**Background**
We supply driven axes to a large machine manufacturer and renegotiate our prices with it every year. The axes need an AC servo motor with built-in position feedback. It has to work from amplifiers and cable sets already in the customer's cabinets. We build motors ourselves. This is a middle-priced product: cost matters, but a returned motor costs more than a small saving earns.

**Goals**
- 450 W at 1500 rpm, 3000 rpm at most.
- 2.86 N m continuous and 8.92 N m peak, from a three-phase 200 V amplifier that gives 3.8 A continuous and 11 A peak.
- Torque ripple without current below 1 % of rated torque.
- Position feedback of 20 bits a turn over a serial link, fed with 5 V.
- The shaft bears 490 N across its tip and 98 N along its axis. Bearings last 20,000 h at rated speed under that load.
- IP67 with both plugs on, except where the shaft passes. Air up to 40 °C.
- The feedback unit can be changed without opening the power side.

**Constraints**
- Machine side: 90 mm square flange, pilot 80 h7 and 5 mm high, four M6 screws on a 100 mm circle, tightened from behind the flange.
- Shaft end: plain, 16 h6, 30 mm long, tip 40 mm ahead of the flange face.
- Cable plugs: JN-type, six poles, held by two M3 screws 33 x 19 mm apart; CM10-type, ten poles. Both connectors face the same side.
- At most 200 mm long with the shaft, 65 mm from axis to connector top, and 3.6 kg.
- 30,000 a year.
- Final assembly is bench work with fixtures and no soldering. Any die or mould may have one slide at most.

The designer's answer:

## What the brief asks of the shaft and the air gap

The worst shaft load is 490 N at the tip. The front bearing's middle lies 45 mm behind the tip, the rear one's 85.8 mm further back.

- Front bearing: 490 × (45 + 85.8) / 85.8 = 747 N.
- Rear bearing: 490 × 45 / 85.8 = 257 N.
- Bending where the 16 mm end meets its shoulder: 490 × 30 / 402 mm³ = 37 MPa. Three times that at a sharp corner, 110 MPa, is still under half of C45's fatigue limit of about 250 MPa.

At the peak, 8.92 N m at a gap radius of 27.25 mm is 327 N. Over a 45 mm stack that is 0.042 N/mm² of gap surface, which calls for strong magnets.

## Main choices

| Question | Taken | Alternative | Why it loses |
|---|---|---|---|
| Magnets | Neodymium arcs, 45 mm stack | Ferrite | About a third of the flux needs about 135 mm of stack, so the motor grows from 179 to some 269 mm; 200 is allowed |
| Slots and poles | 12 and 10 | 12 and 8 | 24 cogging steps a turn instead of 60, so each is stronger |
| Stator | Twelve teeth, wound singly | One-piece ring, needle wound | The slot opening is 1.25 mm; a needle round 0.83 mm wire doesn't pass, and a wider slot cogs more |
| Body | Drum with eight ribs | Full 90 mm square | Its corners would cover the M6 heads |
| Feedback | Own bearings behind a coupling | Disc on the motor's tail | Side load shifts the tail through the 0.02 mm play of its bearing seat: 0.02 / 15 rad, or 4.6 arc minutes |
| Housings | Aluminium | Cast iron | An estimated 0.8 kg becomes 2.1 kg, and the motor 4.5 kg |

## Bolts inside a 90 mm square

The M6 screws sit 50 mm from the axis on the diagonals, so those corners stay open. The tie bolts stand at 47 mm radius, 30° off each side's middle. That puts them 40.7 mm out toward the side, where a 7 mm head stays inside the square. The cover screws use the mirrored ribs. All eight lie outside the O-rings, so none pierces a seal.

Peak torque at 47 mm is 190 N, or 47 N for each of the four M4 tie bolts. They engage the front bracket by about 10 mm.

## Windings

The stator is 82 mm outside and 55 mm in the bore. Each tooth carries 44 turns of 0.75 mm wire. A phase has four coils, 176 turns of about 132 mm: 0.0175 × 23.2 / 0.442 = 0.92 ohm. At 3.8 A the copper gives off 3 × 3.8² × 0.92 = 40 W cold.

The frame is shrunk on by 0.09 mm. Aluminium outgrows steel by 82 × 11.5·10⁻⁶ × 50 = 0.05 mm when hot, so 0.04 mm of grip remains, or 0.02 mm with the seat at the top of its JS7. The sheets' own tolerance and a frame above 70 °C take more, so the least grip has to be worked out before release.

I estimate 0.86 N m/A. Rated torque then takes 3.3 A. Saturation brings the peak down to about 8.9 N m at 11 A, which leaves no reserve.

## Rotor and bearings

Ten 3 mm magnets are glued to a laminated core. At 3000 rpm each pulls outward with 0.014 × 314² × 0.025 = 35 N; a 0.3 mm glass band backs up the glue. The running gap is 0.5 mm. The tip load bows a 22 mm shaft by about 0.004 mm between the bearings.

A 6204 in front locates the shaft, held by a circlip and a retainer. The 6202 behind slides against a wave washer, because the housing outgrows the shaft by 0.06 mm over the span at 60 K. With 12.8 kN of rating, the front bearing lasts (12,800 / 747)³ × 10⁶ / 90,000 = 56,000 h at 1500 rpm. The 98 N along the shaft and the washer's 60 N are 0.21 of the radial load, too little to count in a bearing with C3 clearance.

## Reading a millionth of a turn

A glass disc has 512 lines. Each is divided by 2048, which makes 1,048,576 counts. The disc runs in two preloaded 688 bearings that carry no belt load. An Oldham coupling takes up the offset between the shafts. A leaf spring holds each dog on one flank with 10 N at about 4.5 mm, or 45 N mm; the encoder asks an estimated 25 N mm at peak acceleration.

Resolution isn't accuracy. A disc centred within 0.002 mm still errs by half an arc minute, so each encoder is run against a master and stores its correction.

## Water and wires

Four O-rings are squeezed by 24 % at the housing joints, and a gasket lies under each receptacle. The front has only the bearing's own seal.

Three phase leads end in a latching plug, so final assembly needs no soldering. Earth goes to a screwed lug. Five signal wires and two emitter wires have plugs too. The rear bracket's wall parts power from signals. No wire crosses a moving joint.

The pedestal stands 52 mm above the axis, which leaves about 2 mm of metal under the receptacle's blind threads.

## Pieces

| Pieces | Material | Process | What it asks of the shape |
|---|---|---|---|
| Brackets, encoder housing, cover | A380 | Die cast, fits machined | Draft, 0.5 mm stock at fits; one slide each for the two connector openings |
| Frame | 6063-T6 | Extruded, sawn, turned | Constant section; seat and spigots true to each other |
| Stator and rotor sheets | M400-50A | Stamped | Dimples interlock each pack in the die |
| Shaft | C45 | Turned, knurled, ground | Steps fall toward both ends |
| Balancing plates | Brass C360 | Turned | Metal to drill away |
| Retainer | S355 | Stamped, zinc plated | Flat ring |
| Tooth insulators, coupling cross | PPS-GF40 | Moulded | Heat, thin walls |
| Lead guard, dust ring | PBT-GF30 V0 | Moulded | Ribs and posts with draft |
| Liners, separators, labels | PET | Cut, liners folded | Flat film |
| Coupling springs | 301 | Stamped, bent | Hard strip, wide bend |
| Encoder shaft; disc hub | 303; 430 | Turned | 430 grows nearly as glass does |
| Three boards | FR4 | Etched, soldered | |
| Receptacle gaskets | NBR | Die cut | Flat |

Bought: bearings and their spacer, winding wire, terminal pins, magnets, banding tape, code disc, emitter, connectors, earth lug, O-rings, circlip, washers and screws.

## Building and opening it

1. Bearing and retainer go into the front bracket, then the rotor and its circlip.
2. A fixture guides the wound stator over the rotor, since the magnets pull sideways. The 35 mm rear bearing passes the 37 mm opening in the lead guard.
3. The power plug goes in with the rear bracket held 25 mm off; then the tie bolts are tightened.
4. Coupling, tested encoder and cover follow.

For service, four screws free the cover and two more free the encoder. The emitter's wires run over one of those two, and have to be pushed aside for the key. The new encoder's dog fits one way only. Its offset to the poles has to be stored again.

## Check against the brief

- **450 W, 2.86 N m, 3000 rpm:** to be tested; 2.86 × 157 = 449 W.
- **8.92 N m at 11 A:** to be tested; no reserve. The sum has to be redone with hot magnets; if it falls short, the stack must grow. 21 mm of length is free, but at some 40 g per mm the 0.4 kg of free mass allows only about 10 mm.
- **Torque ripple below 1 %:** to be tested; estimate under 0.5 %.
- **20 bits, serial, 5 V:** 1,048,576 counts by calculation; noise in the divided signal is to be tested.
- **Customer's amplifiers and cable sets:** not shown. Their serial protocol, contact order and overload protection have to be asked of the customer and matched.
- **Shaft load:** met; 110 MPa at the shaft's corner against about 250, and the 98 N puts 25 N on each of the retainer's four screws.
- **Bearings 20,000 h:** to be tested; fatigue allows 56,000 h, but the grease may end sooner, so its life in a hot bearing has to be calculated.
- **IP67 except at the shaft:** to be tested.
- **40 °C air:** to be tested. The encoder should reach about 95 °C, and its parts are rated for 105 °C. PET film limits the winding to about 120 °C, and there is no sensor in it; the amplifier must guard against overload.
- **Feedback changed separately:** met; its six screws leave the tie bolts and the rear bracket closed.
- **Flange, shaft end, plugs, screw access:** met, with 90 mm square, pilot 80 h7 x 5, M6 on 100 mm, shaft 16 h6 x 30 with its tip at 40, and plug screws 33 x 19 mm apart; an 11 mm way is cut for each 10 mm M6 head.
- **Length 200 mm:** met, 179 mm. **Connector top 65 mm:** met, 58.6 mm.
- **Mass 3.6 kg:** 3.2 kg expected, to be weighed.
- **No soldering in final assembly, one slide a die:** met; plugs join the wires, and only the rear bracket's and the cover's dies have a slide.
- **Middle price at 30,000 a year:** not costed; pieces, tools and labour still have to be priced. The encoder's own bearings and coupling are the price of its accuracy.

design.py (build123d, millimetres) builds the pieces and their assembly, and ends with product, the parts list, where each made piece names the folder of its shop programs. Its other words: bodies: what moves as one, the first standing still; joins: how the copies of a body hold; joints: a tree, each at 0 in the pose drawn; flexible: thin and springy; couples: gears, screws, belts and cables; cables: drawn only; order: each copy with the way it comes from, and how far; show: about six seconds of the product at work; stands: false if it is held, hung or bolted down; mounted: what a wall, door or bench holds; set: formed after fitting; in_place: wound, tied or threaded where it sits; carries: the load of its use; yearly: how many are made in a year; spec: the ratings, loads, sizes and flows of such a product; drives: what moves each axis; tools: tool points with their payload; tolerances: datums, sizes and fits that matter, by piece. Part 1 of 3:

FILE: design.py
"""AC servo motor, 450 W, 200 V, 90 mm flange, with a 20-bit optical encoder.

Every piece on the motor's axis is built with z along that axis toward the encoder and y up.
Sizes that end in _AT are depths behind the flange face.
"""
import math

from build123d import *


# ---- Casting and fits
DRAFT = 1  # outside faces of castings and mouldings
CORE_DRAFT = 2.5  # faces that shrink onto a core
SLIDE_DRAFT, RIB_DRAFT = 1.5, 0.75  # on slides and deep cores; on moulded ribs and posts
SHUT_DRAFT = 5  # where one half of a die shuts on the other
STOCK = 0.5  # left on cast faces that are machined
CAST_R = 0.6  # in corners that are turned out afterwards
LEAD_IN = 0.5
EDGE = 0.3
PLAY = 0.05  # a side, where pieces only locate each other
SPIGOT_PLAY = 0.07  # off the diameter of the encoder's spigots
FRAME_FRONT_PLAY, FRAME_REAR_PLAY = 0.03, 0.05  # off the frame's, as turned; the stator swells both to transition fits
PRESS = 0.04  # of the rotor's parts on the shaft's knurl
SHRINK_FIT = 0.09  # of the frame on the stator; 0.04 is left when the motor is hot
BEARING_PRESS, SMALL_BEARING_PRESS = 0.01, 0.004  # k5 seats
HUB_PRESS = 0.03  # of the disc's hub on the encoder's shaft
TAP_DRILL = {2.5: 2.05, 3: 2.5, 4: 3.3}
PITCH = {2.5: 0.45, 3: 0.5, 4: 0.7}
CLEARANCE = {2.5: 2.9, 3: 3.4, 4: 4.5}
DRILL_POINT = 118

# ---- The body's section: a drum with two ribs on each side
FLANGE = 90
HALF = FLANGE / 2
DRUM_D = 89.5
SCREW_CIRCLE = 94  # tie bolts and cover screws, as a pinwheel
TIE_ANGLE = 30
COVER_SCREW_ANGLE = 90 - TIE_ANGLE
RIB_Y = 23.5
RIB_W = 9
RIB_ROOT = 30  # ribs start inside the drum
RIB_R = 0.8
GROOVE_W, GROOVE_DEEP, GROOVE_PITCH = 2, 1, 3.6
EAR_INNER = 13  # where a cover rib slopes back to the drum
EAR_R = 3.5
EAR_CORE_R, EAR_CORE_ANGLE, EAR_CORE_ARC, EAR_CORE_W = 42, 57, 10, 4  # a pocket in each ear of the encoder housing
RIB_CORE_D, RIB_CORE_L, CORE_FLOOR = 4.4, 15, 2.5  # pins core the ribs out from the joint faces

# ---- Front bracket
FLANGE_T = 10
FLANGE_CORNER_D = 120
FLANGE_CORNER_R, FLANGE_ROOT_R, FLANGE_EDGE = 6, 1, 0.8
MOUNT_CIRCLE, MOUNT_D = 100, 6.6  # for M6
MOUNT_HEAD_D = 11  # skims the drum, to clear an ISO 4762 head
PILOT_D, PILOT_H = 80, 5  # h7
FRONT_L = 26
FRONT_DRUM_D = 89.8
FRONT_ROOM_D, FRONT_FLOOR_AT = 81, 10.5
FRONT_PAD_D = 67  # under the retainer
FRONT_LIP_D = 41
POCKET_IN_D, POCKET_OUT_D, POCKET_AT, POCKET_RIB, POCKET_RIB_ROOT, POCKET_R = 55, 75, 7, 3, 7, 2  # in the pilot
RELIEF_D, RELIEF_DEEP, RELIEF_BOSS_D, RELIEF_BOSS_AT = 11, 3.5, 7, 0.6  # round the end of each tie rib
MOAT_W, MOAT_R = 84.5, 35  # as deep, a rounded square round the pilot that thins the flange
TIE_THREAD, TIE_LEAD_L, TIE_CORE_AT = 13, 8, 15

# ---- Frame
FRAME_AT, FRAME_L = FRONT_L, 44.5
STATOR_D, FRAME_BORE = 82, 80.5  # the stator's seat, and the bore as extruded
SPIGOT_D, SPIGOT_L = 85, 4
RECESS_L = SPIGOT_L + 0.2
FRAME_CORD, ENCODER_CORD = 1, 1.5  # O-rings
FRAME_RING, ENCODER_RING = 83, 71  # their bores as sold; the spigots stretch them by 2.3 and 2.7 %
SQUEEZE = 0.24  # share of the cord that is squeezed between the joint's faces
GLAND, GLAND_ANGLE, GLAND_EDGE = 1.2, 20, 0.2  # its floor's width in cords, and the lead-in of its wall

# ---- Rear bracket
REAR_AT, REAR_L = FRAME_AT + FRAME_L, 30.5
LAND_L = 3.5  # up to the parting line
WEB_END = 16
REAR_END_D = 84.6
TIE_RIB_L = 24
COVER_RIB_R = 1.5  # grows to EAR_R at the rear face
REAR_ROOM_D, REAR_FLOOR_D, REAR_WALL = 82, 79.5, 3
REAR_BOSS_D, REAR_HOLE_D = 42, 19
REAR_RIBS, REAR_RIB_T, REAR_RIB_H = (210, 270, 330), 3, 9
SEAT_SPIGOT_D, SEAT_SPIGOT_BORE = 73, 67
PEDESTAL_W, PEDESTAL_TOP, PEDESTAL_R = 40, 52, 1.8
POWER_AT = 88
WINDOW_W, WINDOW_L, WINDOW_R = 25, 10, 1.2
VAULT_D, VAULT_W, VAULT_L = 83.8, 40, 16  # the room widens under the pedestal, to thin it
PANEL_W, PANEL_H, PANEL_DEEP = 36, 5, 1.5  # sunk in the pedestal's front, likewise
POWER_SEAT_DEEP, POWER_SEAT_PLAY = 1, 0.2  # sinks the gasket and locates the receptacle
POWER_SCREWS = [(side * 8.5, side * 8) for side in (1, -1)]  # across and along, from the receptacle's middle
PLUG_SCREW, PLUG_SCREWS = 3, [(side * 16.5, -side * 9.5) for side in (1, -1)]  # M3 for the cable's plug
PEDESTAL_THREAD = 6.5
EARTH_R, EARTH_ANGLE, EARTH_BOSS_D, EARTH_AT, EARTH_THREAD = 30, 160, 9, 90.5, 6.5
COVER_THREAD = 11
EAR_PIN_R, EAR_PIN_ANGLE, EAR_PIN_L = 44, 66.5, 12  # beside each cover screw

# ---- Encoder housing and cover
HOUSING_AT, HOUSING_L = REAR_AT + REAR_L, 10
BAND_D, BAND_INSET = 84, 0.8
HOUSING_FLOOR_D, HOUSING_WEB = 66, 3
HOUSING_FACE = HOUSING_L + SPIGOT_L
HOUSING_BOSS_D, HOUSING_LIP_D, HOUSING_LIP = 22, 13.5, 2
HOUSING_PAD_D, HOUSING_PAD_H = 7, 4  # under the web at each screw
HOUSING_SCREW_R, HOUSING_THREAD = 31, 6  # two screws keep the encoder's setting while the cover is off
COVER_AT, COVER_L = HOUSING_AT + HOUSING_L, 28
COVER_FLANGE_T = 4.5
COVER_D, COVER_RIM_R, COVER_ROOT_R = 77.5, 2.5, 1
COVER_WALL = 2.5
TOWER_X, TOWER_W, TOWER_TOP, TOWER_R = -15, 24, 42, 2.5
TOWER_ARC = 42  # degrees from the top over which it stands beyond the band
SIGNAL_AT = 127.5
SIGNAL_HOLE_D, SIGNAL_THREAD = 13, 3.6
SIGNAL_SCREW_PITCH = 17

# ---- Bearings, all sealed, the rotor's with C3 clearance: bore, outside, width, inner ring's outside
FRONT_BEARING = (20, 47, 14, 28.6)  # 6204
REAR_BEARING = (15, 35, 11, 21.4)  # 6202
ENCODER_BEARING = (8, 16, 5, 10.6)  # 688
FRONT_BEARING_AT = -2
FRONT_SHOULDER_AT = FRONT_BEARING_AT + FRONT_BEARING[2]
REAR_WAVE = (29, 34.6, 0.4, 1.7)  # bore, outside, sheet, working height
ENCODER_SPACER = (8.1, 10, 1)  # bore, outside, thickness; between the inner rings, it sets the preload and the disc's height
ENCODER_WAVE = (12.8, 15.6, 0.2, ENCODER_SPACER[2])
REAR_FLOOR_AT = HOUSING_AT - REAR_WALL
REAR_BEARING_AT = REAR_FLOOR_AT - REAR_WAVE[3] - REAR_BEARING[2]
REAR_BOSS_AT = 85
BEARING_EDGE, SEAL_GAP = 0.04, 0.2  # the chamfers' share of the width
FLOAT_PLAY = 0.02  # an outer ring that slides
ENCODER_BEARING_AT = 111
ENCODER_BEARING_2_AT = ENCODER_BEARING_AT + ENCODER_BEARING[2] + ENCODER_SPACER[2]
HUB_AT = ENCODER_BEARING_2_AT + ENCODER_BEARING[2]
RETAINER_D, RETAINER_BORE, RETAINER_T, RETAINER_CIRCLE, RETAINER_NIP = 67, 41, 2, 57, 0.15
RETAINER_THREAD = 7.5
CIRCLIP_T, CIRCLIP_SLOT, CIRCLIP_GROOVE_D, CIRCLIP_B, CIRCLIP_LUG, CIRCLIP_GAP, CIRCLIP_HOLE = 1.2, 1.3, 19, 2.6, 4, 3.6, 2  # DIN 471

# ---- Stator: twelve split teeth, all wound in the same sense with 44 turns of 0.75 wire, where 45 would fit at 0.83 over the enamel
TEETH, LAYERS, SHEET = 12, 90, 0.5
TOOTH_PITCH = 360 / TEETH
STACK_AT, STACK_L = 27, LAYERS * SHEET
BORE_D = 55
TOOTH_W = 7
SHOE_X, SHOE_FLAT, SHOE_ANGLE, SHOE_TIP = 29, 5.4, 13.7, 1
YOKE_X = 36.2
SLOT_R = 0.5
TONGUE_AT_R, TONGUE_R, JOINT_PLAY = 39.2, 0.8, 0.02
PEG_X, PEG_D, PEG_L, PEG_PLAY = 38.5, 2, 2.5, 0.1
DIMPLE_W, DIMPLE_H, DIMPLE_GRIP = 2.6, 0.25, 0.02  # square, half-sheared pegs that the die presses into the next sheet
TOOTH_DIMPLES = ((30.5, 0), (35, 0))
FILM = 0.2
LINER_OVER, LINER_FLAP, FOLD_R = 2.5, 3, 0.4  # past the stack, and folded over the coil: 2.5 mm of creepage to the iron at least
SEPARATOR_R0, SEPARATOR_W, SEPARATOR_OVER = 28.6, 8.8, 6  # it laps all four flaps of a slot
CAP_T, CAP_H, CAP_WALL, CAP_R = 3, 9, 1.2, 1
CAP_INNER_W, CAP_OUTER_W, CAP_FOOT_W, CAP_FOOT_X, CAP_FOOT_T = 12, 16, 6, 40, 1.5
CAP_POST_W, CAP_POST_L, CAP_POST_H, START_SLOT = 3, 2.6, 6.5, 1.5
TERMINAL_X, TERMINAL_Y, TERMINAL_D, TERMINAL_GRIP, TERMINAL_OUT = 37.4, 3.5, 1, 0.01, 1.2
WIRE_D, WRAP_H, COIL_PLAY = 0.75, 1.6, 0.02
RING_BOARD_D, RING_BOARD_BORE, BOARD_T = 78.5, 40, 1.6
RING_BOARD_AT = STACK_AT + STACK_L + CAP_H
COIL_HOLE_D, PHASE_HOLE_D = 1.4, 1.5
PHASE_R, PHASE_ANGLE, PHASE_PITCH = 31, -TOOTH_PITCH / 2, 5  # the power socket stands over a slot, where its tails clear the coils
POWER_SOCKET_L, POWER_SOCKET_W, POWER_SOCKET_H, POWER_SOCKET_FLOOR, POWER_SOCKET_WALL = 15, 6.5, 7, 2, 0.8
PHASE_PIN_D, PHASE_PIN_L, POWER_PLUG_HEAD, LATCH_W, LATCH_T = 1.2, 4, 4, 2, 0.8
GUARD_AT = RING_BOARD_AT + BOARD_T
GUARD_WALL, GUARD_RISE, GUARD_COLLAR_D, GUARD_COLLAR_H, GUARD_RIB_D, GUARD_PLAY = 1.2, 1.6, 43.2, 5.9, 69, 0.1

# ---- Rotor: ten poles
POLES = 10
AIR_GAP, BAND_T, MAGNET_T, GLUE = 0.5, 0.3, 3, 0.05
ROTOR_D = BORE_D - 2 * AIR_GAP
CORE_D = ROTOR_D - 2 * (BAND_T + MAGNET_T)
MAGNET_ANGLE, MAGNET_L = 32, 44.4  # shorter than the shortest core, which the die stacks to 0.25
MAGNET_EDGE = 0.3  # matched with the magnet's and the shoe's angle, so that the cogging cancels
CORE_DIMPLE_CIRCLE = 32
NIB_W, NIB_H = 1.4, 1
PLATE_D, PLATE_T = 53, 4
SHAFT_D, SHAFT_OUT, SHAFT_END_L = 16, 40, 30  # h6
NOSE_D, COLLAR_D, CORE_SEAT_D, NECK_D, TAIL_D = 19.9, 25, 22, 19, 12
COLLAR_END_AT = STACK_AT - PLATE_T
CORE_END_AT = STACK_AT + STACK_L + PLATE_T
TAIL_END_AT = 99
FRONT_CENTRE_D, REAR_CENTRE_D = 3.5, 2  # 60 degree centre holes

# ---- Oldham coupling and encoder
DOG_W, DOG_L, DOG_FLOAT = 4, 3, 0.4
DOG_END, DOG_PLAY = 3.5, 0.6  # each dog is cut short at one end and its pocket is closed, so the encoder goes on one way only
CROSS_D, CROSS_WEB, CROSS_WALL, CROSS_R = 18, 1.6, 1.2, 0.6
CROSS_AT, CROSS_L = TAIL_END_AT + DOG_FLOAT, 2 * DOG_L + CROSS_WEB
# A leaf holds each dog on its pocket's far flank with 10 N, or 45 N mm; the encoder asks 25 at the motor's peak torque.
LEAF_T, LEAF_W, LEAF_LEG, LEAF_R, LEAF_BEND, LEAF_FREE = 0.25, 2.4, 4.2, 3, 16, 7
TANG_W, TANG_L = 1, 1.5
HEAD_AT, HEAD_D, SHOULDER_D, SHOULDER_L = CROSS_AT + CROSS_L + DOG_FLOAT, TAIL_D, 10, 1
DISC_AT, DISC_D, DISC_BORE, DISC_T = 125, 36, 12, 1
TRACK_R = 15
DISC_SHIFT = 0.2  # room to centre the disc by its track, not by its bore
HUB_NECK_D, HUB_D, HUB_FLANGE_T, HUB_PILOT_L = 10.4, 22, 1.5, 1.5
HUB_LAND_D, HUB_BOND = 15, 0.1  # the disc lies on the land, with the adhesive round it
DUST_RING_AT = HOUSING_AT + HOUSING_FACE
DUST_RING_D, DUST_WALL, DUST_R, DUST_PLAY = 54, 1.6, 0.8, 0.2
BOARD_SCREW_R, BOARD_SCREW_ANGLES, POST_D = 21.5, (60, 180, 300), 6
DETECTOR_SCREW_ANGLES, DETECTOR_POST_D, DETECTOR_PILOT_D, DETECTOR_PILOT_L = (-30, 30), 5, 1.7, 7
DOWEL_ANGLE, DOWEL_D, DOWEL_HOLE_D, DOWEL_SEAT_W, DOWEL_END_AT = 42, 2, 2.05, 3.4, 135.5  # two dowels locate both boards
TUNNEL_W, TUNNEL_H = 5.2, 4.5  # takes the emitter, and leads its wires out through the wall
EMITTER_D, EMITTER_FLANGE_D, EMITTER_FLANGE_T, EMITTER_L, EMITTER_LEAD, EMITTER_PITCH = 3, 3.8, 1, 4.2, 0.5, 2.54
EMITTER_BEND, EMITTER_TAIL = 1.5, 4.5
DETECTOR_AT, DETECTOR_T, DETECTOR_X0, DETECTOR_W, DETECTOR_CORNER, DETECTOR_HOLE_D = 127.5, 1, 10.5, 34, 4, 2.4
MAIN_BOARD_AT, MAIN_BOARD_D, MAIN_HOLE_D = 131, 50, 2.7
LINK_X, LINK_PINS, LINK_PITCH, LINK_PIN, LINK_HOLE_D, LINK_OUT, LINK_TAIL = 22, 9, 2, 0.5, 0.8, 4, 2.8
LINK_PASS_D, LINK_SOCKET_H = 1.2, 2.8  # the pins pass through the encoder board into a socket on its top
LINK_SIGNALS = ("POLE_U", "POLE_V", "POLE_W", "GND", "+3V3", "COS", "VREF", "SIN", "INDEX")
HARNESS_SIGNALS = ("+5V", "GND", "DATA+", "DATA-", "FRAME")
EMITTER_SIGNALS = ("LED", "GND")
SOCKET_R, SOCKET_ANGLE, EMITTER_SOCKET_R, EMITTER_SOCKET_ANGLE = 12, 120, 17, -90
SOCKET_L, SOCKET_H, SOCKET_PITCH, PLUG_OUT = 5.35, 3.2, 1, 2  # Molex Pico-Clasp

# ---- Receptacles, gaskets and labels
GASKET_T, GASKET_GAP = 1, 0.8  # a receptacle's feet or rim leave this gap
POWER_BASE_W, POWER_BASE_L, POWER_BASE_T, POWER_BASE_R, POWER_FOOT_D = 28, 14, 1, 1.5, 6.2
SHROUD_W, SHROUD_L, SHROUD_H, SHROUD_R, SHROUD_WALL, SHROUD_RIM_R = 26, 9, 5.8, 1.8, 1, 0.7
POWER_PINS, POWER_PITCH, POWER_PIN_D, POWER_BODY_L, POWER_TAIL = 6, 3.6, 1.6, 4, 3
SIGNAL_BASE, SIGNAL_BASE_T, SIGNAL_BASE_R = 22.5, 1.4, 2.75
SIGNAL_GASKET_D, SIGNAL_POCKET_D = 18, 19.5
BARREL_D, BARREL_H, BARREL_WALL = 15, 6.5, 1.2
CAM_W, CAM_DEEP, CAM_ANGLE = 1.8, 0.6, 50  # the plug's bayonet tracks
SIGNAL_ROWS, SIGNAL_PITCH, SIGNAL_PIN_D, SIGNAL_BODY_L, SIGNAL_TAIL = (3, 4, 3), 2.3, 0.7, 4, 2
LABEL_T, LABEL_R = 0.15, 0.5
WARNING_W, WARNING_H, WARNING_Y = 25, 35, 3
RATING_W, RATING_L, RATING_AT = 32, 28, 39

# ---- Leads, with PTFE insulation
PHASE_LEAD_D, EARTH_LEAD_D, SIGNAL_LEAD_D, EMITTER_LEAD_D = 2.2, 1.6, 0.8, 0.6  # the phases in sleeves of silicone and glass
LANE_AT, LANE_TURN, LANE_EXIT_X = 94.5, 25, 12.5  # the phase leads bow round the bearing's boss, and turn up into the window
EARTH_BEND, EARTH_RISE_Y = (-15, 29.5, 35), 38  # x, y and heading on its way to the window
EMITTER_LANE_R, EMITTER_LANE_ANGLES = 31, (-40, -75)  # outside the dust ring
LOOP_R, LOOP_BEND = 31.5, 4  # the harness's slack
LOOP_FROM, LOOP_TO, LOOP_BACK = 150, 220, 150

# ---- Screws: thread, length, head diameter, head height, key or recess
TIE_BOLT = (4, 80, 7, 4, 3)
COVER_SCREW = (3, 25, 5.5, 3, 2.5)
RETAINER_SCREW = (3, 8, 5.6, 2.4, 3)  # a low head, for its distance from the coils
HOUSING_SCREW = (3, 20, 5.5, 3, 2.5)
POWER_SCREW = (3, 8, 5.6, 2.4, 3)
SIGNAL_SCREW = (2.5, 5, 5, 2.1, 2.7)  # with thread locker
EARTH_SCREW = (4, 6, 8, 3.1, 4.4)
BOARD_SCREW = (2.5, 25, 5, 2.1, 2.7)
DETECTOR_SCREW = (2.2, 6.5, 4.2, 1.8, 1.9)
TIE_WASHER = (4.1, 7, 1.2)  # bore, outside, thickness
SMALL_LOCK_WASHER = (3.1, 5.6, 1)
PLAIN_WASHER = (3.2, 6, 0.5)
BOARD_WASHER = (2.6, 5.1, 0.6)
EARTH_WASHER, EARTH_WASHER_TEETH = (4.3, 8, 0.5), 11
LUG_HOLE, LUG_D, LUG_T, LUG_NECK, LUG_BARREL_D, LUG_BARREL_L = 4.3, 8, 0.75, 6.2, 3.3, 4.8

ON_FLOOR = (Align.CENTER, Align.CENTER, Align.MIN)
HANGING = (Align.CENTER, Align.CENTER, Align.MAX)


def polar(r, angle):
    return r * math.cos(math.radians(angle)), r * math.sin(math.radians(angle))


def slope(length, angle=DRAFT):
    return length * math.tan(math.radians(angle))


def four(circle, angle):
    return [polar(circle / 2, angle + 90 * k) for k in range(4)]


TIES = four(SCREW_CIRCLE, TIE_ANGLE)
COVER_SCREWS = four(SCREW_CIRCLE, COVER_SCREW_ANGLE)
MOUNTS = four(MOUNT_CIRCLE, 45)
RETAINER_SCREWS = four(RETAINER_CIRCLE, 0)
HOUSING_SCREWS = [polar(HOUSING_SCREW_R, a) for a in REAR_RIBS[::2]]
BOARD_SCREWS = [polar(BOARD_SCREW_R, a) for a in BOARD_SCREW_ANGLES]
DETECTOR_SCREWS = [polar(BOARD_SCREW_R, a) for a in DETECTOR_SCREW_ANGLES]
SIGNAL_SCREWS = [(i * SIGNAL_SCREW_PITCH / 2, k * SIGNAL_SCREW_PITCH / 2) for i in (-1, 1) for k in (-1, 1)]
LINKS = [(LINK_X, (k - (LINK_PINS - 1) / 2) * LINK_PITCH) for k in range(LINK_PINS)]
POWER_CONTACTS = [((k - (POWER_PINS - 1) / 2) * POWER_PITCH, 0) for k in range(POWER_PINS)]
SIGNAL_CONTACTS = [((k - (n - 1) / 2) * SIGNAL_PITCH, (row - 1) * SIGNAL_PITCH) for row, n in enumerate(SIGNAL_ROWS) for k in range(n)]
DOWELS = [polar(BOARD_SCREW_R, side * DOWEL_ANGLE) for side in (-1, 1)]
TERMINALS = [(TERMINAL_X, side * TERMINAL_Y) for side in (-1, 1)]
COIL_ENDS = [Vector(*spot).rotate(Axis.Z, k * TOOTH_PITCH) for k in range(TEETH) for spot in TERMINALS]
PHASE_LANES = {"U": PHASE_R + PHASE_PITCH, "V": PHASE_R, "W": PHASE_R - PHASE_PITCH}
CORE_DIMPLES = four(CORE_DIMPLE_CIRCLE, 0)


def top_plane(x, y, z):
    """A face that looks up; its own y points to the flange."""
    return Plane((x, y, z), x_dir=(1, 0, 0), z_dir=(0, 1, 0))


def on_top(spots):
    return [(across, -along) for across, along in spots]


PEDESTAL_PLANE = top_plane(0, PEDESTAL_TOP, POWER_AT - REAR_AT)
TOWER_PLANE = top_plane(TOWER_X, TOWER_TOP, SIGNAL_AT - COVER_AT)


# ---- Sketches and features that several pieces share
def half_section(points):
    """A section to revolve about z, from (diameter, z) points; a third number rounds that corner."""
    with BuildSketch(Plane.XZ) as section:
        Polygon(*[(d / 2, z) for d, z, *_ in points], align=None)
        for d, z, radius in (p for p in points if len(p) == 3):
            fillet(section.vertices().sort_by_distance((d / 2, z))[0], radius)
    return section.sketch


def drilled_depth(size, thread):
    return thread + 2 * PITCH[size]


def tapped_hole(size, thread):
    """A blind tapped hole down from z = 0, with the drill's point."""
    core, deep = TAP_DRILL[size], drilled_depth(size, thread)
    with BuildPart() as hole:
        revolve(half_section([(0, 0), (size, 0), (size, -thread), (core, -thread), (core, -deep), (0, -deep - slope(core / 2, 90 - DRILL_POINT / 2))]), Axis.Z)
    return hole.part


def core_pins(spots, d, z, depth):
    """Tapered pins of the die that stand on the plane z."""
    with BuildPart() as pins:
        with BuildSketch(Plane.XY.offset(z)):
            with Locations(*spots):
                Circle(d / 2)
        extrude(amount=depth, taper=CORE_DRAFT)
    return pins.part


def gland_depth(cord):
    return cord * (1 - SQUEEZE)


def recess(d, cord, face, way):
    """The wall of a spigot's recess, from the face inward. The O-ring enters the gland at its mouth freely, and only the screws squeeze it."""
    floor_d, deep = d + 2 * GLAND * cord, gland_depth(cord)
    floor = face + way * deep
    return [(floor_d + 2 * slope(deep, GLAND_ANGLE), face), (floor_d, floor), (d + 2 * GLAND_EDGE, floor), (d, floor + way * GLAND_EDGE), (d, face + way * RECESS_L)]


def spigot(d, face, way, play=SPIGOT_PLAY):
    """The outside of a spigot, from its root to its end."""
    d -= play
    return [(d, face), (d, face + way * (SPIGOT_L - LEAD_IN)), (d - 2 * LEAD_IN, face + way * SPIGOT_L)]


def rims(builder, d):
    return builder.edges().filter_by(GeomType.CIRCLE).filter_by(lambda e: abs(2 * e.radius - d) < 0.001)


def corners_between(sketch, low, high):
    return sketch.vertices().filter_by(lambda v: low < math.hypot(v.X, v.Y) < high)


def ribbed_outline(drum_d, inset=0, grooved=False):
    with BuildSketch() as outline:
        Circle(drum_d / 2 - inset)
        with PolarLocations(0, 4):
            with Locations((RIB_ROOT, RIB_Y), (RIB_ROOT, -RIB_Y)):
                Rectangle(HALF - inset - RIB_ROOT, RIB_W - 2 * inset, align=(Align.MIN, Align.CENTER))
        fillet([v for v in outline.vertices() if abs(v.Y) > 1], LEAD_IN if grooved else RIB_R)
        if grooved:
            with PolarLocations(HALF, 4):
                with Locations(*[(0, side * RIB_Y + k * GROOVE_PITCH / 2) for side in (-1, 1) for k in (-1, 1)]):
                    RectangleRounded(2 * GROOVE_DEEP, GROOVE_W, EDGE, mode=Mode.SUBTRACT)
    return outline.sketch


def ear_outline(inset, corner_r):
    """A cover rib on the +x side."""
    out, far, near = HALF - inset, RIB_Y + RIB_W / 2 - inset, EAR_INNER + inset * (math.sqrt(2) - 1)
    back = HALF - RIB_ROOT - RIB_W
    with BuildSketch() as ear:
        Polygon((RIB_ROOT, -far), (out, -far), (out, -near), (out - back, back - near), (RIB_ROOT, back - near), align=None)
        outer = ear.vertices().group_by(Axis.X)[-1].sort_by(Axis.Y)
        fillet(outer[0], corner_r)
        fillet(ear.vertices().group_by(Axis.X)[-1].sort_by(Axis.Y)[-1], RIB_R)
    return ear.sketch


def band_outline():
    with BuildSketch() as outline:
        Circle(BAND_D / 2)
        with PolarLocations(0, 4):
            add(ear_outline(BAND_INSET, EAR_R))
        fillet(corners_between(outline, BAND_D / 2 - 0.01, BAND_D / 2 + 0.01), COVER_ROOT_R)
    return outline.sketch


# ---- Front bracket
RETAINER_SEAT_AT = FRONT_SHOULDER_AT - RETAINER_NIP
FRONT_OUTER_CUT = [(FLANGE_CORNER_D + 2, 0), (PILOT_D, 0), (PILOT_D, LEAD_IN - PILOT_H), (PILOT_D - 2 * LEAD_IN, -PILOT_H), (FRONT_LIP_D - 2 * STOCK, -PILOT_H)]
FRONT_LIP_CUT = [(FRONT_LIP_D + 2 * EDGE, -PILOT_H), (FRONT_LIP_D - 4 * STOCK, EDGE + 2 * STOCK - PILOT_H)]
FRONT_RECESS_CUT = recess(SPIGOT_D, FRAME_CORD, FRONT_L, -1)
FRONT_POCKET_CUT = [(FRONT_BEARING[1] + 2 * LEAD_IN, RETAINER_SEAT_AT), (FRONT_BEARING[1], RETAINER_SEAT_AT - LEAD_IN), (FRONT_BEARING[1], FRONT_BEARING_AT), (FRONT_LIP_D, FRONT_BEARING_AT), (FRONT_LIP_D, -PILOT_H - 1)]


def front_room():
    """What the rear half of the die forms inside the front bracket."""
    mouth, seat, pad = FRONT_L + STOCK, FRONT_L - RECESS_L + STOCK, RETAINER_SEAT_AT + STOCK
    bore, shoulder, nose = FRONT_BEARING[1] - 2 * STOCK, FRONT_BEARING_AT + STOCK, -PILOT_H - STOCK
    with BuildPart() as room:
        revolve(half_section([
            (0, mouth), (SPIGOT_D - STOCK, mouth), (SPIGOT_D - 2 * STOCK, seat, CAST_R), (FRONT_ROOM_D, seat),
            (FRONT_ROOM_D - 2 * slope(seat - FRONT_FLOOR_AT, CORE_DRAFT), FRONT_FLOOR_AT, RIB_R), (FRONT_PAD_D + STOCK, FRONT_FLOOR_AT, RIB_R), (FRONT_PAD_D, pad),
            (bore + STOCK, pad), (bore - STOCK, shoulder, CAST_R), (FRONT_LIP_D - 2 * STOCK, shoulder), (FRONT_LIP_D - 3 * STOCK, nose), (0, nose)]), Axis.Z)
    return room.part


def front_pins():
    """They core the tie ribs out from the front."""
    return core_pins(TIES, RIB_CORE_D, -STOCK, TIE_CORE_AT + STOCK)


def front_joint_pins():
    """From the joint face: the leads of the tie bolts' threads, and the cores of the other four ribs."""
    with BuildPart() as pins:
        add(core_pins(TIES, TAP_DRILL[TIE_BOLT[0]] - 2 * PLAY, FRONT_L + STOCK, -TIE_LEAD_L))
        add(core_pins(COVER_SCREWS, RIB_CORE_D, FRONT_L + STOCK, -RIB_CORE_L - STOCK))
    return pins.part


def flange_outline():
    with BuildSketch(Plane.XY.offset(FLANGE_T)) as flange:
        Rectangle(FLANGE, FLANGE)
        Circle(FLANGE_CORNER_D / 2, mode=Mode.INTERSECT)
        fillet(corners_between(flange, HALF, FLANGE), FLANGE_CORNER_R)
    return flange.sketch


def flange_cove():
    """Blends drum and ribs into the flange, as far as the flange reaches."""
    with BuildPart() as cove:
        loft([Plane.XY.offset(FLANGE_T + FLANGE_ROOT_R - rise - PLAY) * ribbed_outline(FRONT_DRUM_D, run - FLANGE_ROOT_R + PLAY)
              for run, rise in (polar(FLANGE_ROOT_R, angle) for angle in (90, 45, 0))])
        extrude(flange_outline(), 2 * FLANGE_ROOT_R, dir=(0, 0, 1), taper=2 * DRAFT, mode=Mode.INTERSECT)
    return cove.part


def front_casting():
    with BuildPart() as casting:
        extrude(flange_outline(), FLANGE_T + STOCK, dir=(0, 0, -1), taper=DRAFT)
        chamfer(casting.edges().group_by(Axis.Z)[0], FLANGE_EDGE + STOCK)  # the cast chamfers outlast the facing cuts
        with BuildSketch(Plane.XY.offset(-STOCK)):
            RectangleRounded(MOAT_W, MOAT_W, MOAT_R)
        extrude(amount=RELIEF_DEEP + STOCK, taper=CORE_DRAFT, mode=Mode.SUBTRACT)
        chamfer(casting.faces().sort_by(Axis.Z)[0].inner_wires()[0].edges(), EDGE + STOCK)
        end = FRONT_L + STOCK
        loft([Plane.XY.offset(z) * ribbed_outline(FRONT_DRUM_D, slope(z - FLANGE_T)) for z in (FLANGE_T, end)], ruled=True)
        add(flange_cove())
        with BuildSketch(Plane.XY.offset(RELIEF_DEEP)):
            Circle(PILOT_D / 2 + STOCK + slope(RELIEF_DEEP + STOCK, CORE_DRAFT))
        extrude(amount=-RELIEF_DEEP - PILOT_H - STOCK, taper=CORE_DRAFT)
        with BuildSketch(Plane.XY.offset(-PILOT_H - STOCK)) as pockets:
            Circle(POCKET_OUT_D / 2)
            Circle(POCKET_IN_D / 2, mode=Mode.SUBTRACT)
            root, tip = POCKET_IN_D / 2 - 1, POCKET_OUT_D / 2
            with PolarLocations(0, 4):  # ribs, wide enough at the hub for the retainer's screws
                Polygon((root, -POCKET_RIB_ROOT / 2), (tip, -POCKET_RIB / 2), (tip, POCKET_RIB / 2), (root, POCKET_RIB_ROOT / 2), align=None, mode=Mode.SUBTRACT)
            fillet(pockets.vertices(), POCKET_R)
        extrude(amount=PILOT_H + STOCK + POCKET_AT, taper=CORE_DRAFT, mode=Mode.SUBTRACT)
        chamfer([e for wire in casting.faces().sort_by(Axis.Z)[0].inner_wires() for e in wire.edges()], EDGE + STOCK)
        for floor, radius in ((POCKET_AT, RIB_R), (RELIEF_DEEP, CAST_R)):
            fillet(casting.edges().filter_by_position(Axis.Z, floor - 0.01, floor + 0.01), radius)
        with Locations(*[(x, y, -STOCK) for x, y in TIES]):
            Cone(RELIEF_D / 2, RELIEF_D / 2 - EDGE, RELIEF_DEEP + STOCK, align=ON_FLOOR, mode=Mode.SUBTRACT)
            Cone(RELIEF_D / 2 + EDGE + STOCK, RELIEF_D / 2 - STOCK, EDGE + 2 * STOCK, align=ON_FLOOR, mode=Mode.SUBTRACT)
        boss = half_section([(0, RELIEF_BOSS_AT), (RELIEF_BOSS_D, RELIEF_BOSS_AT, CAST_R), (RELIEF_BOSS_D + 2 * EDGE, RELIEF_DEEP), (0, RELIEF_DEEP)])
        with Locations(*TIES):
            add(revolve(boss, Axis.Z, mode=Mode.PRIVATE))
        add(front_pins(), mode=Mode.SUBTRACT)
        add(front_joint_pins(), mode=Mode.SUBTRACT)
        with Locations(*[(x, y, -STOCK) for x, y in MOUNTS]):
            Cone(MOUNT_D / 2 - EDGE, MOUNT_D / 2 - EDGE - STOCK, FLANGE_T + STOCK, align=ON_FLOOR, mode=Mode.SUBTRACT)
            Cone(MOUNT_D / 2 + EDGE + STOCK, MOUNT_D / 2 - 2 * STOCK, EDGE + 3 * STOCK, align=ON_FLOOR, mode=Mode.SUBTRACT)
        add(front_room(), mode=Mode.SUBTRACT)
    return casting.part


def make_front_bracket():
    far = FLANGE_CORNER_D + 2
    with BuildPart() as bracket:
        add(front_casting())
        revolve(half_section([*FRONT_OUTER_CUT, (FRONT_OUTER_CUT[-1][0], -PILOT_H - 1), (far, -PILOT_H - 1)]), Axis.Z, mode=Mode.SUBTRACT)
        revolve(half_section([(0, FRONT_L + 1), (far, FRONT_L + 1), (far, FRONT_L), *FRONT_RECESS_CUT, (FRONT_PAD_D + 2, FRONT_L - RECESS_L), (FRONT_PAD_D + 2, RETAINER_SEAT_AT), *FRONT_POCKET_CUT, (0, -PILOT_H - 1)]), Axis.Z, mode=Mode.SUBTRACT)
        revolve(half_section([(0, -PILOT_H), *FRONT_LIP_CUT, (0, FRONT_LIP_CUT[-1][1])]), Axis.Z, mode=Mode.SUBTRACT)
        with Locations(*MOUNTS):
            Cylinder(MOUNT_D / 2, FLANGE_T, align=ON_FLOOR, mode=Mode.SUBTRACT)
        with Locations(*[(x, y, FLANGE_T) for x, y in MOUNTS]):
            Cylinder(MOUNT_HEAD_D / 2, FRONT_L, align=ON_FLOOR, mode=Mode.SUBTRACT)
        with Locations(*[(x, y, FRONT_L) for x, y in TIES]):
            add(tapped_hole(TIE_BOLT[0], TIE_THREAD), mode=Mode.SUBTRACT)
        with Locations(*[(x, y, RETAINER_SEAT_AT) for x, y in RETAINER_SCREWS]):
            add(tapped_hole(RETAINER_SCREW[0], RETAINER_THREAD), mode=Mode.SUBTRACT)
    return bracket.part


# ---- Frame
FRAME_SHOULDER = STACK_AT - FRAME_AT  # the stack stops here
FRAME_SEAT_CUT = [(STATOR_D + 2 * EDGE, FRAME_L + SPIGOT_L), (STATOR_D, FRAME_L + SPIGOT_L - EDGE), (STATOR_D, FRAME_SHOULDER), (STATOR_D - 2, FRAME_SHOULDER - 1)]
FRAME_FRONT_CUT = spigot(SPIGOT_D, 0, -1, FRAME_FRONT_PLAY)
FRAME_REAR_CUT = spigot(SPIGOT_D, FRAME_L, 1, FRAME_REAR_PLAY)


def make_frame():
    with BuildPart() as frame:
        extrude(ribbed_outline(DRUM_D, grooved=True), FRAME_L, dir=(0, 0, 1))
        revolve(half_section([*FRAME_FRONT_CUT[::-1], *FRAME_REAR_CUT, (0, FRAME_L + SPIGOT_L), (0, -SPIGOT_L)]), Axis.Z)
        Hole(FRAME_BORE / 2)
        revolve(half_section([(0, FRAME_SEAT_CUT[0][1]), *FRAME_SEAT_CUT, (0, FRAME_SEAT_CUT[-1][1])]), Axis.Z, mode=Mode.SUBTRACT)
        with Locations(*TIES):
            Hole(CLEARANCE[TIE_BOLT[0]] / 2)
    return frame.part


# ---- Rear bracket
REAR_FLOOR = REAR_FLOOR_AT - REAR_AT
REAR_BOSS = REAR_BOSS_AT - REAR_AT
REAR_POCKET_D = REAR_BEARING[1] + FLOAT_PLAY
REAR_RECESS_CUT = recess(SPIGOT_D, FRAME_CORD, 0, 1)
REAR_POCKET_CUT = [(REAR_POCKET_D + 2 * LEAD_IN, REAR_BOSS), (REAR_POCKET_D, REAR_BOSS + LEAD_IN), (REAR_POCKET_D, REAR_FLOOR), (REAR_HOLE_D, REAR_FLOOR), (REAR_HOLE_D, REAR_L + 1)]
EARTH = polar(EARTH_R, EARTH_ANGLE)


def rear_room():
    """What the front half of the die forms inside the rear bracket."""
    seat, bore, shoulder = RECESS_L - STOCK, REAR_BEARING[1] - 2 * STOCK, REAR_FLOOR - STOCK
    with BuildPart() as room:
        revolve(half_section([
            (0, -STOCK), (SPIGOT_D - STOCK, -STOCK), (SPIGOT_D - 2 * STOCK, seat, CAST_R), (REAR_ROOM_D, seat), (REAR_FLOOR_D, REAR_FLOOR, COVER_RIB_R),
            (REAR_BOSS_D + 2 * slope(REAR_FLOOR - REAR_BOSS, CORE_DRAFT), REAR_FLOOR, COVER_RIB_R), (REAR_BOSS_D, REAR_BOSS), (bore + STOCK, REAR_BOSS),
            (bore - STOCK, shoulder, CAST_R), (REAR_HOLE_D - 2 * STOCK, shoulder), (REAR_HOLE_D - 3 * STOCK, REAR_L), (0, REAR_L)]), Axis.Z)
        for z in (seat - CAST_R, VAULT_L):
            inset = slope(z - seat, CORE_DRAFT)
            with BuildSketch(Plane.XY.offset(z)) as vault:
                Circle(VAULT_D / 2 - inset)
                with Locations((0, RIB_ROOT + inset)):
                    Rectangle(VAULT_W - 2 * inset, HALF, align=(Align.CENTER, Align.MIN), mode=Mode.INTERSECT)
                fillet(vault.vertices(), COVER_RIB_R)
        loft(ruled=True)
        with BuildSketch(Plane.XY.offset(REAR_FLOOR + STOCK)):
            for angle in REAR_RIBS:
                with Locations(polar((REAR_ROOM_D + REAR_POCKET_D) / 4 + 1, angle)):
                    Rectangle((REAR_ROOM_D - REAR_POCKET_D) / 2, REAR_RIB_T, rotation=angle)
            with Locations(*HOUSING_SCREWS):
                Circle(HOUSING_PAD_D / 2)
        extrude(amount=-REAR_RIB_H - STOCK, taper=CORE_DRAFT, mode=Mode.SUBTRACT)
        with BuildSketch(Plane.XY.offset(REAR_FLOOR + STOCK)):
            with Locations(EARTH):
                Circle(EARTH_BOSS_D / 2)
        extrude(amount=EARTH_AT - REAR_FLOOR_AT - 2 * STOCK, taper=CORE_DRAFT, mode=Mode.SUBTRACT)
    return room.part


def rear_pins():
    """From the joint face, into the cover ribs and along the tie bolts' holes."""
    with BuildPart() as pins:
        add(core_pins(COVER_SCREWS + TIES, RIB_CORE_D, -STOCK, RIB_CORE_L + STOCK))
    return pins.part


def rear_panel():
    with BuildPart() as panel:
        with BuildSketch(Plane.XY.offset(LAND_L)):
            with Locations((0, HALF + PLAY)):
                RectangleRounded(PANEL_W, PANEL_H, RIB_R, align=(Align.CENTER, Align.MIN))
        extrude(amount=PANEL_DEEP, taper=3 * CORE_DRAFT)
    return panel.part


def rear_window():
    """The slide's core through the pedestal."""
    with BuildPart() as window:
        with BuildSketch(PEDESTAL_PLANE.offset(2)):
            RectangleRounded(WINDOW_W, WINDOW_L, WINDOW_R)
        extrude(amount=REAR_FLOOR_D / 2 - PEDESTAL_TOP - 6, taper=SLIDE_DRAFT)
    return window.part


def power_base_outline(grow=0):
    """The receptacle's base, which widens evenly from its corners toward each screw."""
    corners = GridLocations(POWER_BASE_W - 2 * POWER_BASE_R, POWER_BASE_L - 2 * POWER_BASE_R, 2, 2).local_locations
    rounds = sorted([*((corner.position, POWER_BASE_R + grow) for corner in corners), *((Vector(spot), POWER_FOOT_D / 2 + grow) for spot in on_top(POWER_SCREWS))],
                    key=lambda disc: math.atan2(disc[0].Y, disc[0].X))
    flanks = []
    for (a, ra), (b, rb) in zip(rounds, [*rounds[1:], rounds[0]]):
        out = (b - a).normalized().rotate(Axis.Z, -math.degrees(math.acos((ra - rb) / (b - a).length)))
        flanks.append((a + out * ra, b + out * rb, rb))
    with BuildSketch() as outline:
        with BuildLine():
            for (start, end, radius), (following, *_) in zip(flanks, [*flanks[1:], flanks[0]]):
                Line(start, end)
                RadiusArc(end, following, -radius)
        make_face()
    return outline.sketch


def pedestal():
    with BuildPart() as block:
        for z in (LAND_L, REAR_L - EDGE):
            inset = slope(z - LAND_L)
            with BuildSketch(Plane.XY.offset(z)):
                with Locations((0, RIB_ROOT)):
                    Rectangle(PEDESTAL_W - 2 * inset, PEDESTAL_TOP + 2 * STOCK - inset - RIB_ROOT, align=(Align.CENTER, Align.MIN))
        loft(ruled=True)
        fillet(block.edges().filter_by(lambda e: e.center().Z > LAND_L + 1 and e.center().Y > RIB_ROOT + 1), PEDESTAL_R)
    return block.part


def rear_outline(z, tie_ribs):
    """The rear bracket's section: the drum tapers, the ribs have draft, and the cover ribs' corners grow rounder."""
    share, inset = (z - LAND_L) / (REAR_L + STOCK - LAND_L), slope(z - LAND_L)
    drum = (DRUM_D + share * (REAR_END_D - DRUM_D)) / 2
    with BuildSketch(Plane.XY.offset(z)) as outline:
        Circle(drum)
        with PolarLocations(0, 4):
            add(ear_outline(inset, COVER_RIB_R + share * (EAR_R - COVER_RIB_R)))
            if tie_ribs:
                with Locations((RIB_ROOT, RIB_Y)):
                    RectangleRounded(HALF - inset - RIB_ROOT, RIB_W - 2 * inset, RIB_R, align=(Align.MIN, Align.CENTER))
        fillet([v for v in corners_between(outline, drum - 0.01, drum + 0.01) if abs(v.Y) > 1], RIB_R)
    return outline.sketch


def rear_casting():
    parting, end = Plane.XY.offset(LAND_L), REAR_L + STOCK
    with BuildPart() as casting:
        loft([rear_outline(LAND_L, True), rear_outline(TIE_RIB_L, True)], ruled=True)
        loft([rear_outline(TIE_RIB_L, False), rear_outline(end, False)], ruled=True)
        with BuildSketch(parting):  # the land, with a web from each cover rib nearly to the tie rib
            add(Pos(0, 0, -LAND_L) * rear_outline(LAND_L, True))
            with PolarLocations(0, 4):
                with Locations((RIB_ROOT, WEB_END)):
                    RectangleRounded(HALF - RIB_ROOT, WEB_END + RIB_Y, RIB_R, align=(Align.MIN, Align.MAX))
        extrude(amount=-LAND_L - STOCK, taper=DRAFT)
        with BuildSketch(parting):  # ties the pedestal to the tie rib beside it
            with Locations((-PEDESTAL_W / 2, RIB_ROOT)):
                Rectangle(RIB_W / 2, HALF - RIB_ROOT, align=(Align.CENTER, Align.MIN))
        extrude(amount=TIE_RIB_L - LAND_L, taper=DRAFT)
        add(pedestal())
        with BuildSketch(parting):  # the cove between pedestal and cover rib
            with Locations((PEDESTAL_W / 2 - RIB_R, HALF - RIB_R)):
                Rectangle(RIB_R + PEDESTAL_R, RIB_R + PEDESTAL_R, align=(Align.MIN, Align.MIN))
            with Locations((PEDESTAL_W / 2 + PEDESTAL_R, HALF + PEDESTAL_R)):
                Circle(PEDESTAL_R + PLAY, mode=Mode.SUBTRACT)
        extrude(amount=REAR_L - PEDESTAL_R - LAND_L, dir=(-slope(1), -slope(1), 1))
        with BuildSketch(Plane.XY.offset(end)):
            Circle(SEAT_SPIGOT_D / 2 + STOCK)
        extrude(amount=SPIGOT_L, taper=CORE_DRAFT)
        with BuildSketch(Plane.XY.offset(end + SPIGOT_L)):
            Circle(SEAT_SPIGOT_BORE / 2)
        extrude(amount=-SPIGOT_L - STOCK, taper=2 * CORE_DRAFT, mode=Mode.SUBTRACT)
        add(rear_room(), mode=Mode.SUBTRACT)
        add(rear_pins(), mode=Mode.SUBTRACT)
        add(rear_panel(), mode=Mode.SUBTRACT)
        add(core_pins(four(2 * EAR_PIN_R, EAR_PIN_ANGLE), RIB_CORE_D, end, -EAR_PIN_L), mode=Mode.SUBTRACT)
        add(rear_window(), mode=Mode.SUBTRACT)
    return casting.part


def make_rear_bracket():
    far, end = FLANGE_CORNER_D, REAR_L + SPIGOT_L
    with BuildPart() as bracket:
        add(rear_casting())
        revolve(half_section([(0, -1), (far, -1), (far, 0), *REAR_RECESS_CUT, (REAR_POCKET_CUT[0][0], RECESS_L), *REAR_POCKET_CUT, (0, REAR_L + 1)]), Axis.Z, mode=Mode.SUBTRACT)
        revolve(half_section([(far, REAR_L), *spigot(SEAT_SPIGOT_D, REAR_L, 1), (0, end), (0, end + 1), (far, end + 1)]), Axis.Z, mode=Mode.SUBTRACT)
        with Locations(PEDESTAL_PLANE):
            Box(FLANGE, FLANGE, 2, align=ON_FLOOR, mode=Mode.SUBTRACT)
            for size, spots, deep in ((POWER_SCREW[0], POWER_SCREWS, POWER_SEAT_DEEP), (PLUG_SCREW, PLUG_SCREWS, 0)):
                with Locations(*[(x, y, -deep) for x, y in on_top(spots)]):
                    add(tapped_hole(size, PEDESTAL_THREAD), mode=Mode.SUBTRACT)
        with BuildSketch(PEDESTAL_PLANE):
            add(power_base_outline(POWER_SEAT_PLAY))
        extrude(amount=-POWER_SEAT_DEEP, mode=Mode.SUBTRACT)
        with Locations(*TIES):
            Cylinder(CLEARANCE[TIE_BOLT[0]] / 2, TIE_RIB_L, align=ON_FLOOR, mode=Mode.SUBTRACT)
        with Locations(*[(x, y, REAR_L) for x, y in COVER_SCREWS]):
            add(tapped_hole(COVER_SCREW[0], COVER_THREAD), mode=Mode.SUBTRACT)
        with Locations(*[(x, y, REAR_L) for x, y in HOUSING_SCREWS]):
            add(tapped_hole(HOUSING_SCREW[0], HOUSING_THREAD), mode=Mode.SUBTRACT)
        with Locations(Plane((*EARTH, EARTH_AT - REAR_AT), z_dir=(0, 0, -1))):
            Cylinder(EARTH_BOSS_D / 2, 1, align=ON_FLOOR, mode=Mode.SUBTRACT)  # bare metal for the earth lug
            add(tapped_hole(EARTH_SCREW[0], EARTH_THREAD), mode=Mode.SUBTRACT)
    return bracket.part


# ---- Encoder housing
HOUSING_SEAT = ENCODER_BEARING_AT - HOUSING_AT
HOUSING_END = HUB_AT - HOUSING_AT
HOUSING_FLOOR = HOUSING_FACE - HOUSING_WEB
HOUSING_RECESS_CUT = recess(SEAT_SPIGOT_D, ENCODER_CORD, 0, 1)
HOUSING_OUTER_CUT = [*spigot(SEAT_SPIGOT_D, HOUSING_L, 1), (HOUSING_BOSS_D, HOUSING_FACE), (HOUSING_BOSS_D, HOUSING_END - LEAD_IN), (HOUSING_BOSS_D - 2 * LEAD_IN, HOUSING_END)]
HOUSING_POCKET_D = ENCODER_BEARING[1] + FLOAT_PLAY  # the front ring is bonded in, the rear one slides
HOUSING_POCKET_CUT = [(HOUSING_POCKET_D + 2 * EDGE, HOUSING_END), (HOUSING_POCKET_D, HOUSING_END - EDGE), (HOUSING_POCKET_D, HOUSING_SEAT),
                      (HOUSING_LIP_D, HOUSING_SEAT), (HOUSING_LIP_D, HOUSING_SEAT - HOUSING_LIP - 1)]

def housing_room():
    """What the front half of the die forms inside the encoder housing."""
    seat, nose = RECESS_L - STOCK, HOUSING_SEAT - HOUSING_LIP
    with BuildPart() as room:
        revolve(half_section([
            (0, -STOCK), (SEAT_SPIGOT_D - STOCK, -STOCK), (SEAT_SPIGOT_D - 2 * STOCK, seat),
            (HOUSING_FLOOR_D, HOUSING_FLOOR, COVER_ROOT_R), (HOUSING_BOSS_D + STOCK, HOUSING_FLOOR, COVER_ROOT_R), (HOUSING_BOSS_D, nose), (0, nose)]), Axis.Z)
        with BuildSketch(Plane.XY.offset(HOUSING_FLOOR)):
            with Locations(*BOARD_SCREWS, *HOUSING_SCREWS):
                Circle(HOUSING_PAD_D / 2)
        extrude(amount=-HOUSING_PAD_H, taper=2 * CORE_DRAFT, mode=Mode.SUBTRACT)
    return room.part


def housing_pockets():
    with BuildPart() as pockets:
        with BuildSketch(Plane.XY.offset(-STOCK)):
            for k in range(4):
                SlotArc(Edge.make_circle(EAR_CORE_R, start_angle=EAR_CORE_ANGLE + 90 * k, end_angle=EAR_CORE_ANGLE + EAR_CORE_ARC + 90 * k), EAR_CORE_W)
        extrude(amount=HOUSING_L + STOCK - CORE_FLOOR, dir=(0, 0, 1), taper=CORE_DRAFT)
    return pockets.part


def housing_casting():
    top, bore = HOUSING_END + STOCK, ENCODER_BEARING[1] - 2 * STOCK
    with BuildPart() as casting:
        extrude(Plane.XY.offset(-STOCK) * band_outline(), HOUSING_L + 2 * STOCK, dir=(0, 0, 1), taper=DRAFT)
        with BuildSketch(Plane.XY.offset(HOUSING_L + STOCK)):
            Circle(SEAT_SPIGOT_D / 2 + STOCK)
        extrude(amount=SPIGOT_L, taper=CORE_DRAFT)
        with BuildSketch(Plane.XY.offset(HOUSING_FACE + STOCK)):
            Circle(HOUSING_BOSS_D / 2 + STOCK + EDGE)
        extrude(amount=HOUSING_END - HOUSING_FACE, taper=CORE_DRAFT)
        add(housing_room(), mode=Mode.SUBTRACT)
        add(housing_pockets(), mode=Mode.SUBTRACT)
        revolve(half_section([(0, top), (bore + STOCK, top), (bore - STOCK, HOUSING_SEAT + STOCK, CAST_R), (HOUSING_LIP_D - 2 * STOCK, HOUSING_SEAT + STOCK),
                              (HOUSING_LIP_D - 3 * STOCK, HOUSING_SEAT - HOUSING_LIP), (0, HOUSING_SEAT - HOUSING_LIP)]), Axis.Z, mode=Mode.SUBTRACT)
    return casting.part


def make_encoder_housing():
    far = FLANGE_CORNER_D
    with BuildPart() as housing:
        add(housing_casting())
        revolve(half_section([(0, -1), (far, -1), (far, 0), *HOUSING_RECESS_CUT, (0, RECESS_L)]), Axis.Z, mode=Mode.SUBTRACT)
        revolve(half_section([(far, HOUSING_L), *HOUSING_OUTER_CUT, *HOUSING_POCKET_CUT, (0, HOUSING_POCKET_CUT[-1][1]), (0, HOUSING_END + 1), (far, HOUSING_END + 1)]), Axis.Z, mode=Mode.SUBTRACT)
        with Locations(*COVER_SCREWS):
            Hole(CLEARANCE[COVER_SCREW[0]] / 2)
        with Locations(*HOUSING_SCREWS):
            Hole(CLEARANCE[HOUSING_SCREW[0]] / 2)
        with Locations(*BOARD_SCREWS):
            Hole(BOARD_SCREW[0] / 2)
    return housing.part


# ---- Encoder cover
COVER_RECESS_CUT = recess(SEAT_SPIGOT_D, ENCODER_CORD, 0, 1)


def cover_room():
    """What the core forms inside the cover."""
    with BuildPart() as room:
        with BuildSketch(Plane.XY.offset(-STOCK)):
            Circle(SEAT_SPIGOT_D / 2 - EDGE)
        extrude(amount=COVER_L - COVER_WALL + STOCK, taper=SLIDE_DRAFT)
        fillet(room.edges().group_by(Axis.Z)[-1], COVER_ROOT_R)
    return room.part


def cover_window():
    """The slide's core through the tower."""
    with BuildPart() as window:
        with BuildSketch(TOWER_PLANE.offset(2)):
            Circle(SIGNAL_HOLE_D / 2 + EDGE)
        extrude(amount=RIB_ROOT - TOWER_TOP - 6, taper=SLIDE_DRAFT)
    return window.part


def cover_step():
    """Sets the tower back where it would overhang the encoder housing."""
    with BuildPart() as step:
        with BuildSketch(Plane.XY.offset(-STOCK)):
            Polygon((0, 0), (0, FLANGE), polar(FLANGE, 90 + TOWER_ARC), align=None)
            Circle(FLANGE_CORNER_D / 2, mode=Mode.INTERSECT)
            Circle(BAND_D / 2 + EDGE, mode=Mode.SUBTRACT)
        extrude(amount=COVER_FLANGE_T + STOCK, taper=SHUT_DRAFT)
    return step.part


def cover_casting():
    top = TOWER_TOP + 2 * STOCK
    with BuildPart() as casting:
        with BuildSketch(Plane.XY.offset(-STOCK)) as drum:
            Circle(COVER_D / 2)
            with Locations((TOWER_X, top)):
                Rectangle(TOWER_W, top, align=(Align.CENTER, Align.MAX))
            fillet([v for v in corners_between(drum, COVER_D / 2 - 0.01, COVER_D / 2 + 0.01) if v.Y > 1], TOWER_R)
        extrude(amount=COVER_L + STOCK, taper=DRAFT)
        fillet(casting.edges().group_by(Axis.Z)[-1].filter_by(lambda e: e.center().Y < TOWER_TOP), COVER_RIM_R)
        extrude(Plane.XY.offset(-STOCK) * band_outline(), COVER_FLANGE_T + STOCK, dir=(0, 0, 1), taper=DRAFT)
        root = COVER_D / 2 - slope(COVER_FLANGE_T + STOCK + 2 * COVER_ROOT_R)
        with BuildSketch(Plane.XZ):  # the cove between flange and drum
            with Locations((root, COVER_FLANGE_T)):
                Rectangle(2 * COVER_ROOT_R, COVER_ROOT_R, align=(Align.CENTER, Align.MIN))
            with Locations((root + COVER_ROOT_R, COVER_FLANGE_T + COVER_ROOT_R)):
                Circle(COVER_ROOT_R, mode=Mode.SUBTRACT)
        revolve(axis=Axis.Z)
        add(cover_room(), mode=Mode.SUBTRACT)
        add(cover_window(), mode=Mode.SUBTRACT)
        add(cover_step(), mode=Mode.SUBTRACT)
    return casting.part


def make_encoder_cover():
    far = FLANGE_CORNER_D
    with BuildPart() as cover:
        add(cover_casting())
        revolve(half_section([(0, -1), (far, -1), (far, 0), *COVER_RECESS_CUT, (0, RECESS_L)]), Axis.Z, mode=Mode.SUBTRACT)
        with Locations(TOWER_PLANE):
            Box(TOWER_W + 2, FLANGE, 2, align=ON_FLOOR, mode=Mode.SUBTRACT)
            with Locations(*SIGNAL_SCREWS):
                add(tapped_hole(SIGNAL_SCREW[0], SIGNAL_THREAD), mode=Mode.SUBTRACT)
        with Locations(*COVER_SCREWS):
            Hole(CLEARANCE[COVER_SCREW[0]] / 2)
    return cover.part


# ---- Stator
def tooth_outline():
    """One split tooth along +x, with a tongue on one end of its yoke and a groove in the other."""
    half, outer = TOOTH_PITCH / 2, (STATOR_D + SHRINK_FIT) / 2
    tip, heel = polar(BORE_D / 2, SHOE_ANGLE), polar(BORE_D / 2 + SHOE_TIP, SHOE_ANGLE)
    with BuildSketch() as tooth:
        with BuildLine():
            CenterArc((0, 0), BORE_D / 2, 0, SHOE_ANGLE)
            Polyline(tip, heel, (SHOE_X, SHOE_FLAT), (SHOE_X, TOOTH_W / 2), (YOKE_X, TOOTH_W / 2), (YOKE_X, slope(YOKE_X, half)), polar(outer, half))
            CenterArc((0, 0), outer, 0, half)
            mirror(about=Plane.XZ)
        make_face()
        fillet(tooth.vertices().filter_by(lambda v: abs(abs(v.Y) - TOOTH_W / 2) < 0.01), SLOT_R)
        fillet(tooth.vertices().filter_by(lambda v: SHOE_FLAT + 0.1 < abs(v.Y) < heel[1] + 0.1 and v.X < SHOE_X), EDGE)
        chamfer(corners_between(tooth, outer - 0.01, outer + 0.01).filter_by(lambda v: abs(v.Y) > 1), EDGE)  # the weld lies below the seat
        with Locations(polar(TONGUE_AT_R, half)):
            Circle(TONGUE_R - JOINT_PLAY)
        with Locations(polar(TONGUE_AT_R, -half)):
            Circle(TONGUE_R, mode=Mode.SUBTRACT)
        with Locations((PEG_X, 0)):
            Circle(PEG_D / 2, mode=Mode.SUBTRACT)
    return tooth.sketch


def interlocked(outline, dimples, last):
    """A sheet with its dimples; a pack's last sheet is pierced there instead, so that the pack ends flat."""
    with BuildPart() as sheet:
        extrude(outline, SHEET, dir=(0, 0, 1))
        with Locations(*dimples):
            Box(DIMPLE_W - DIMPLE_GRIP, DIMPLE_W - DIMPLE_GRIP, SHEET if last else DIMPLE_H, align=ON_FLOOR, mode=Mode.SUBTRACT)
            if not last:
                with Locations((0, 0, SHEET)):
                    Box(DIMPLE_W, DIMPLE_W, DIMPLE_H, align=ON_FLOOR)
    return sheet.part


def make_stator_lamination():
    return interlocked(tooth_outline(), TOOTH_DIMPLES, last=False)


def make_stator_end_lamination():
    return interlocked(tooth_outline(), TOOTH_DIMPLES, last=True)
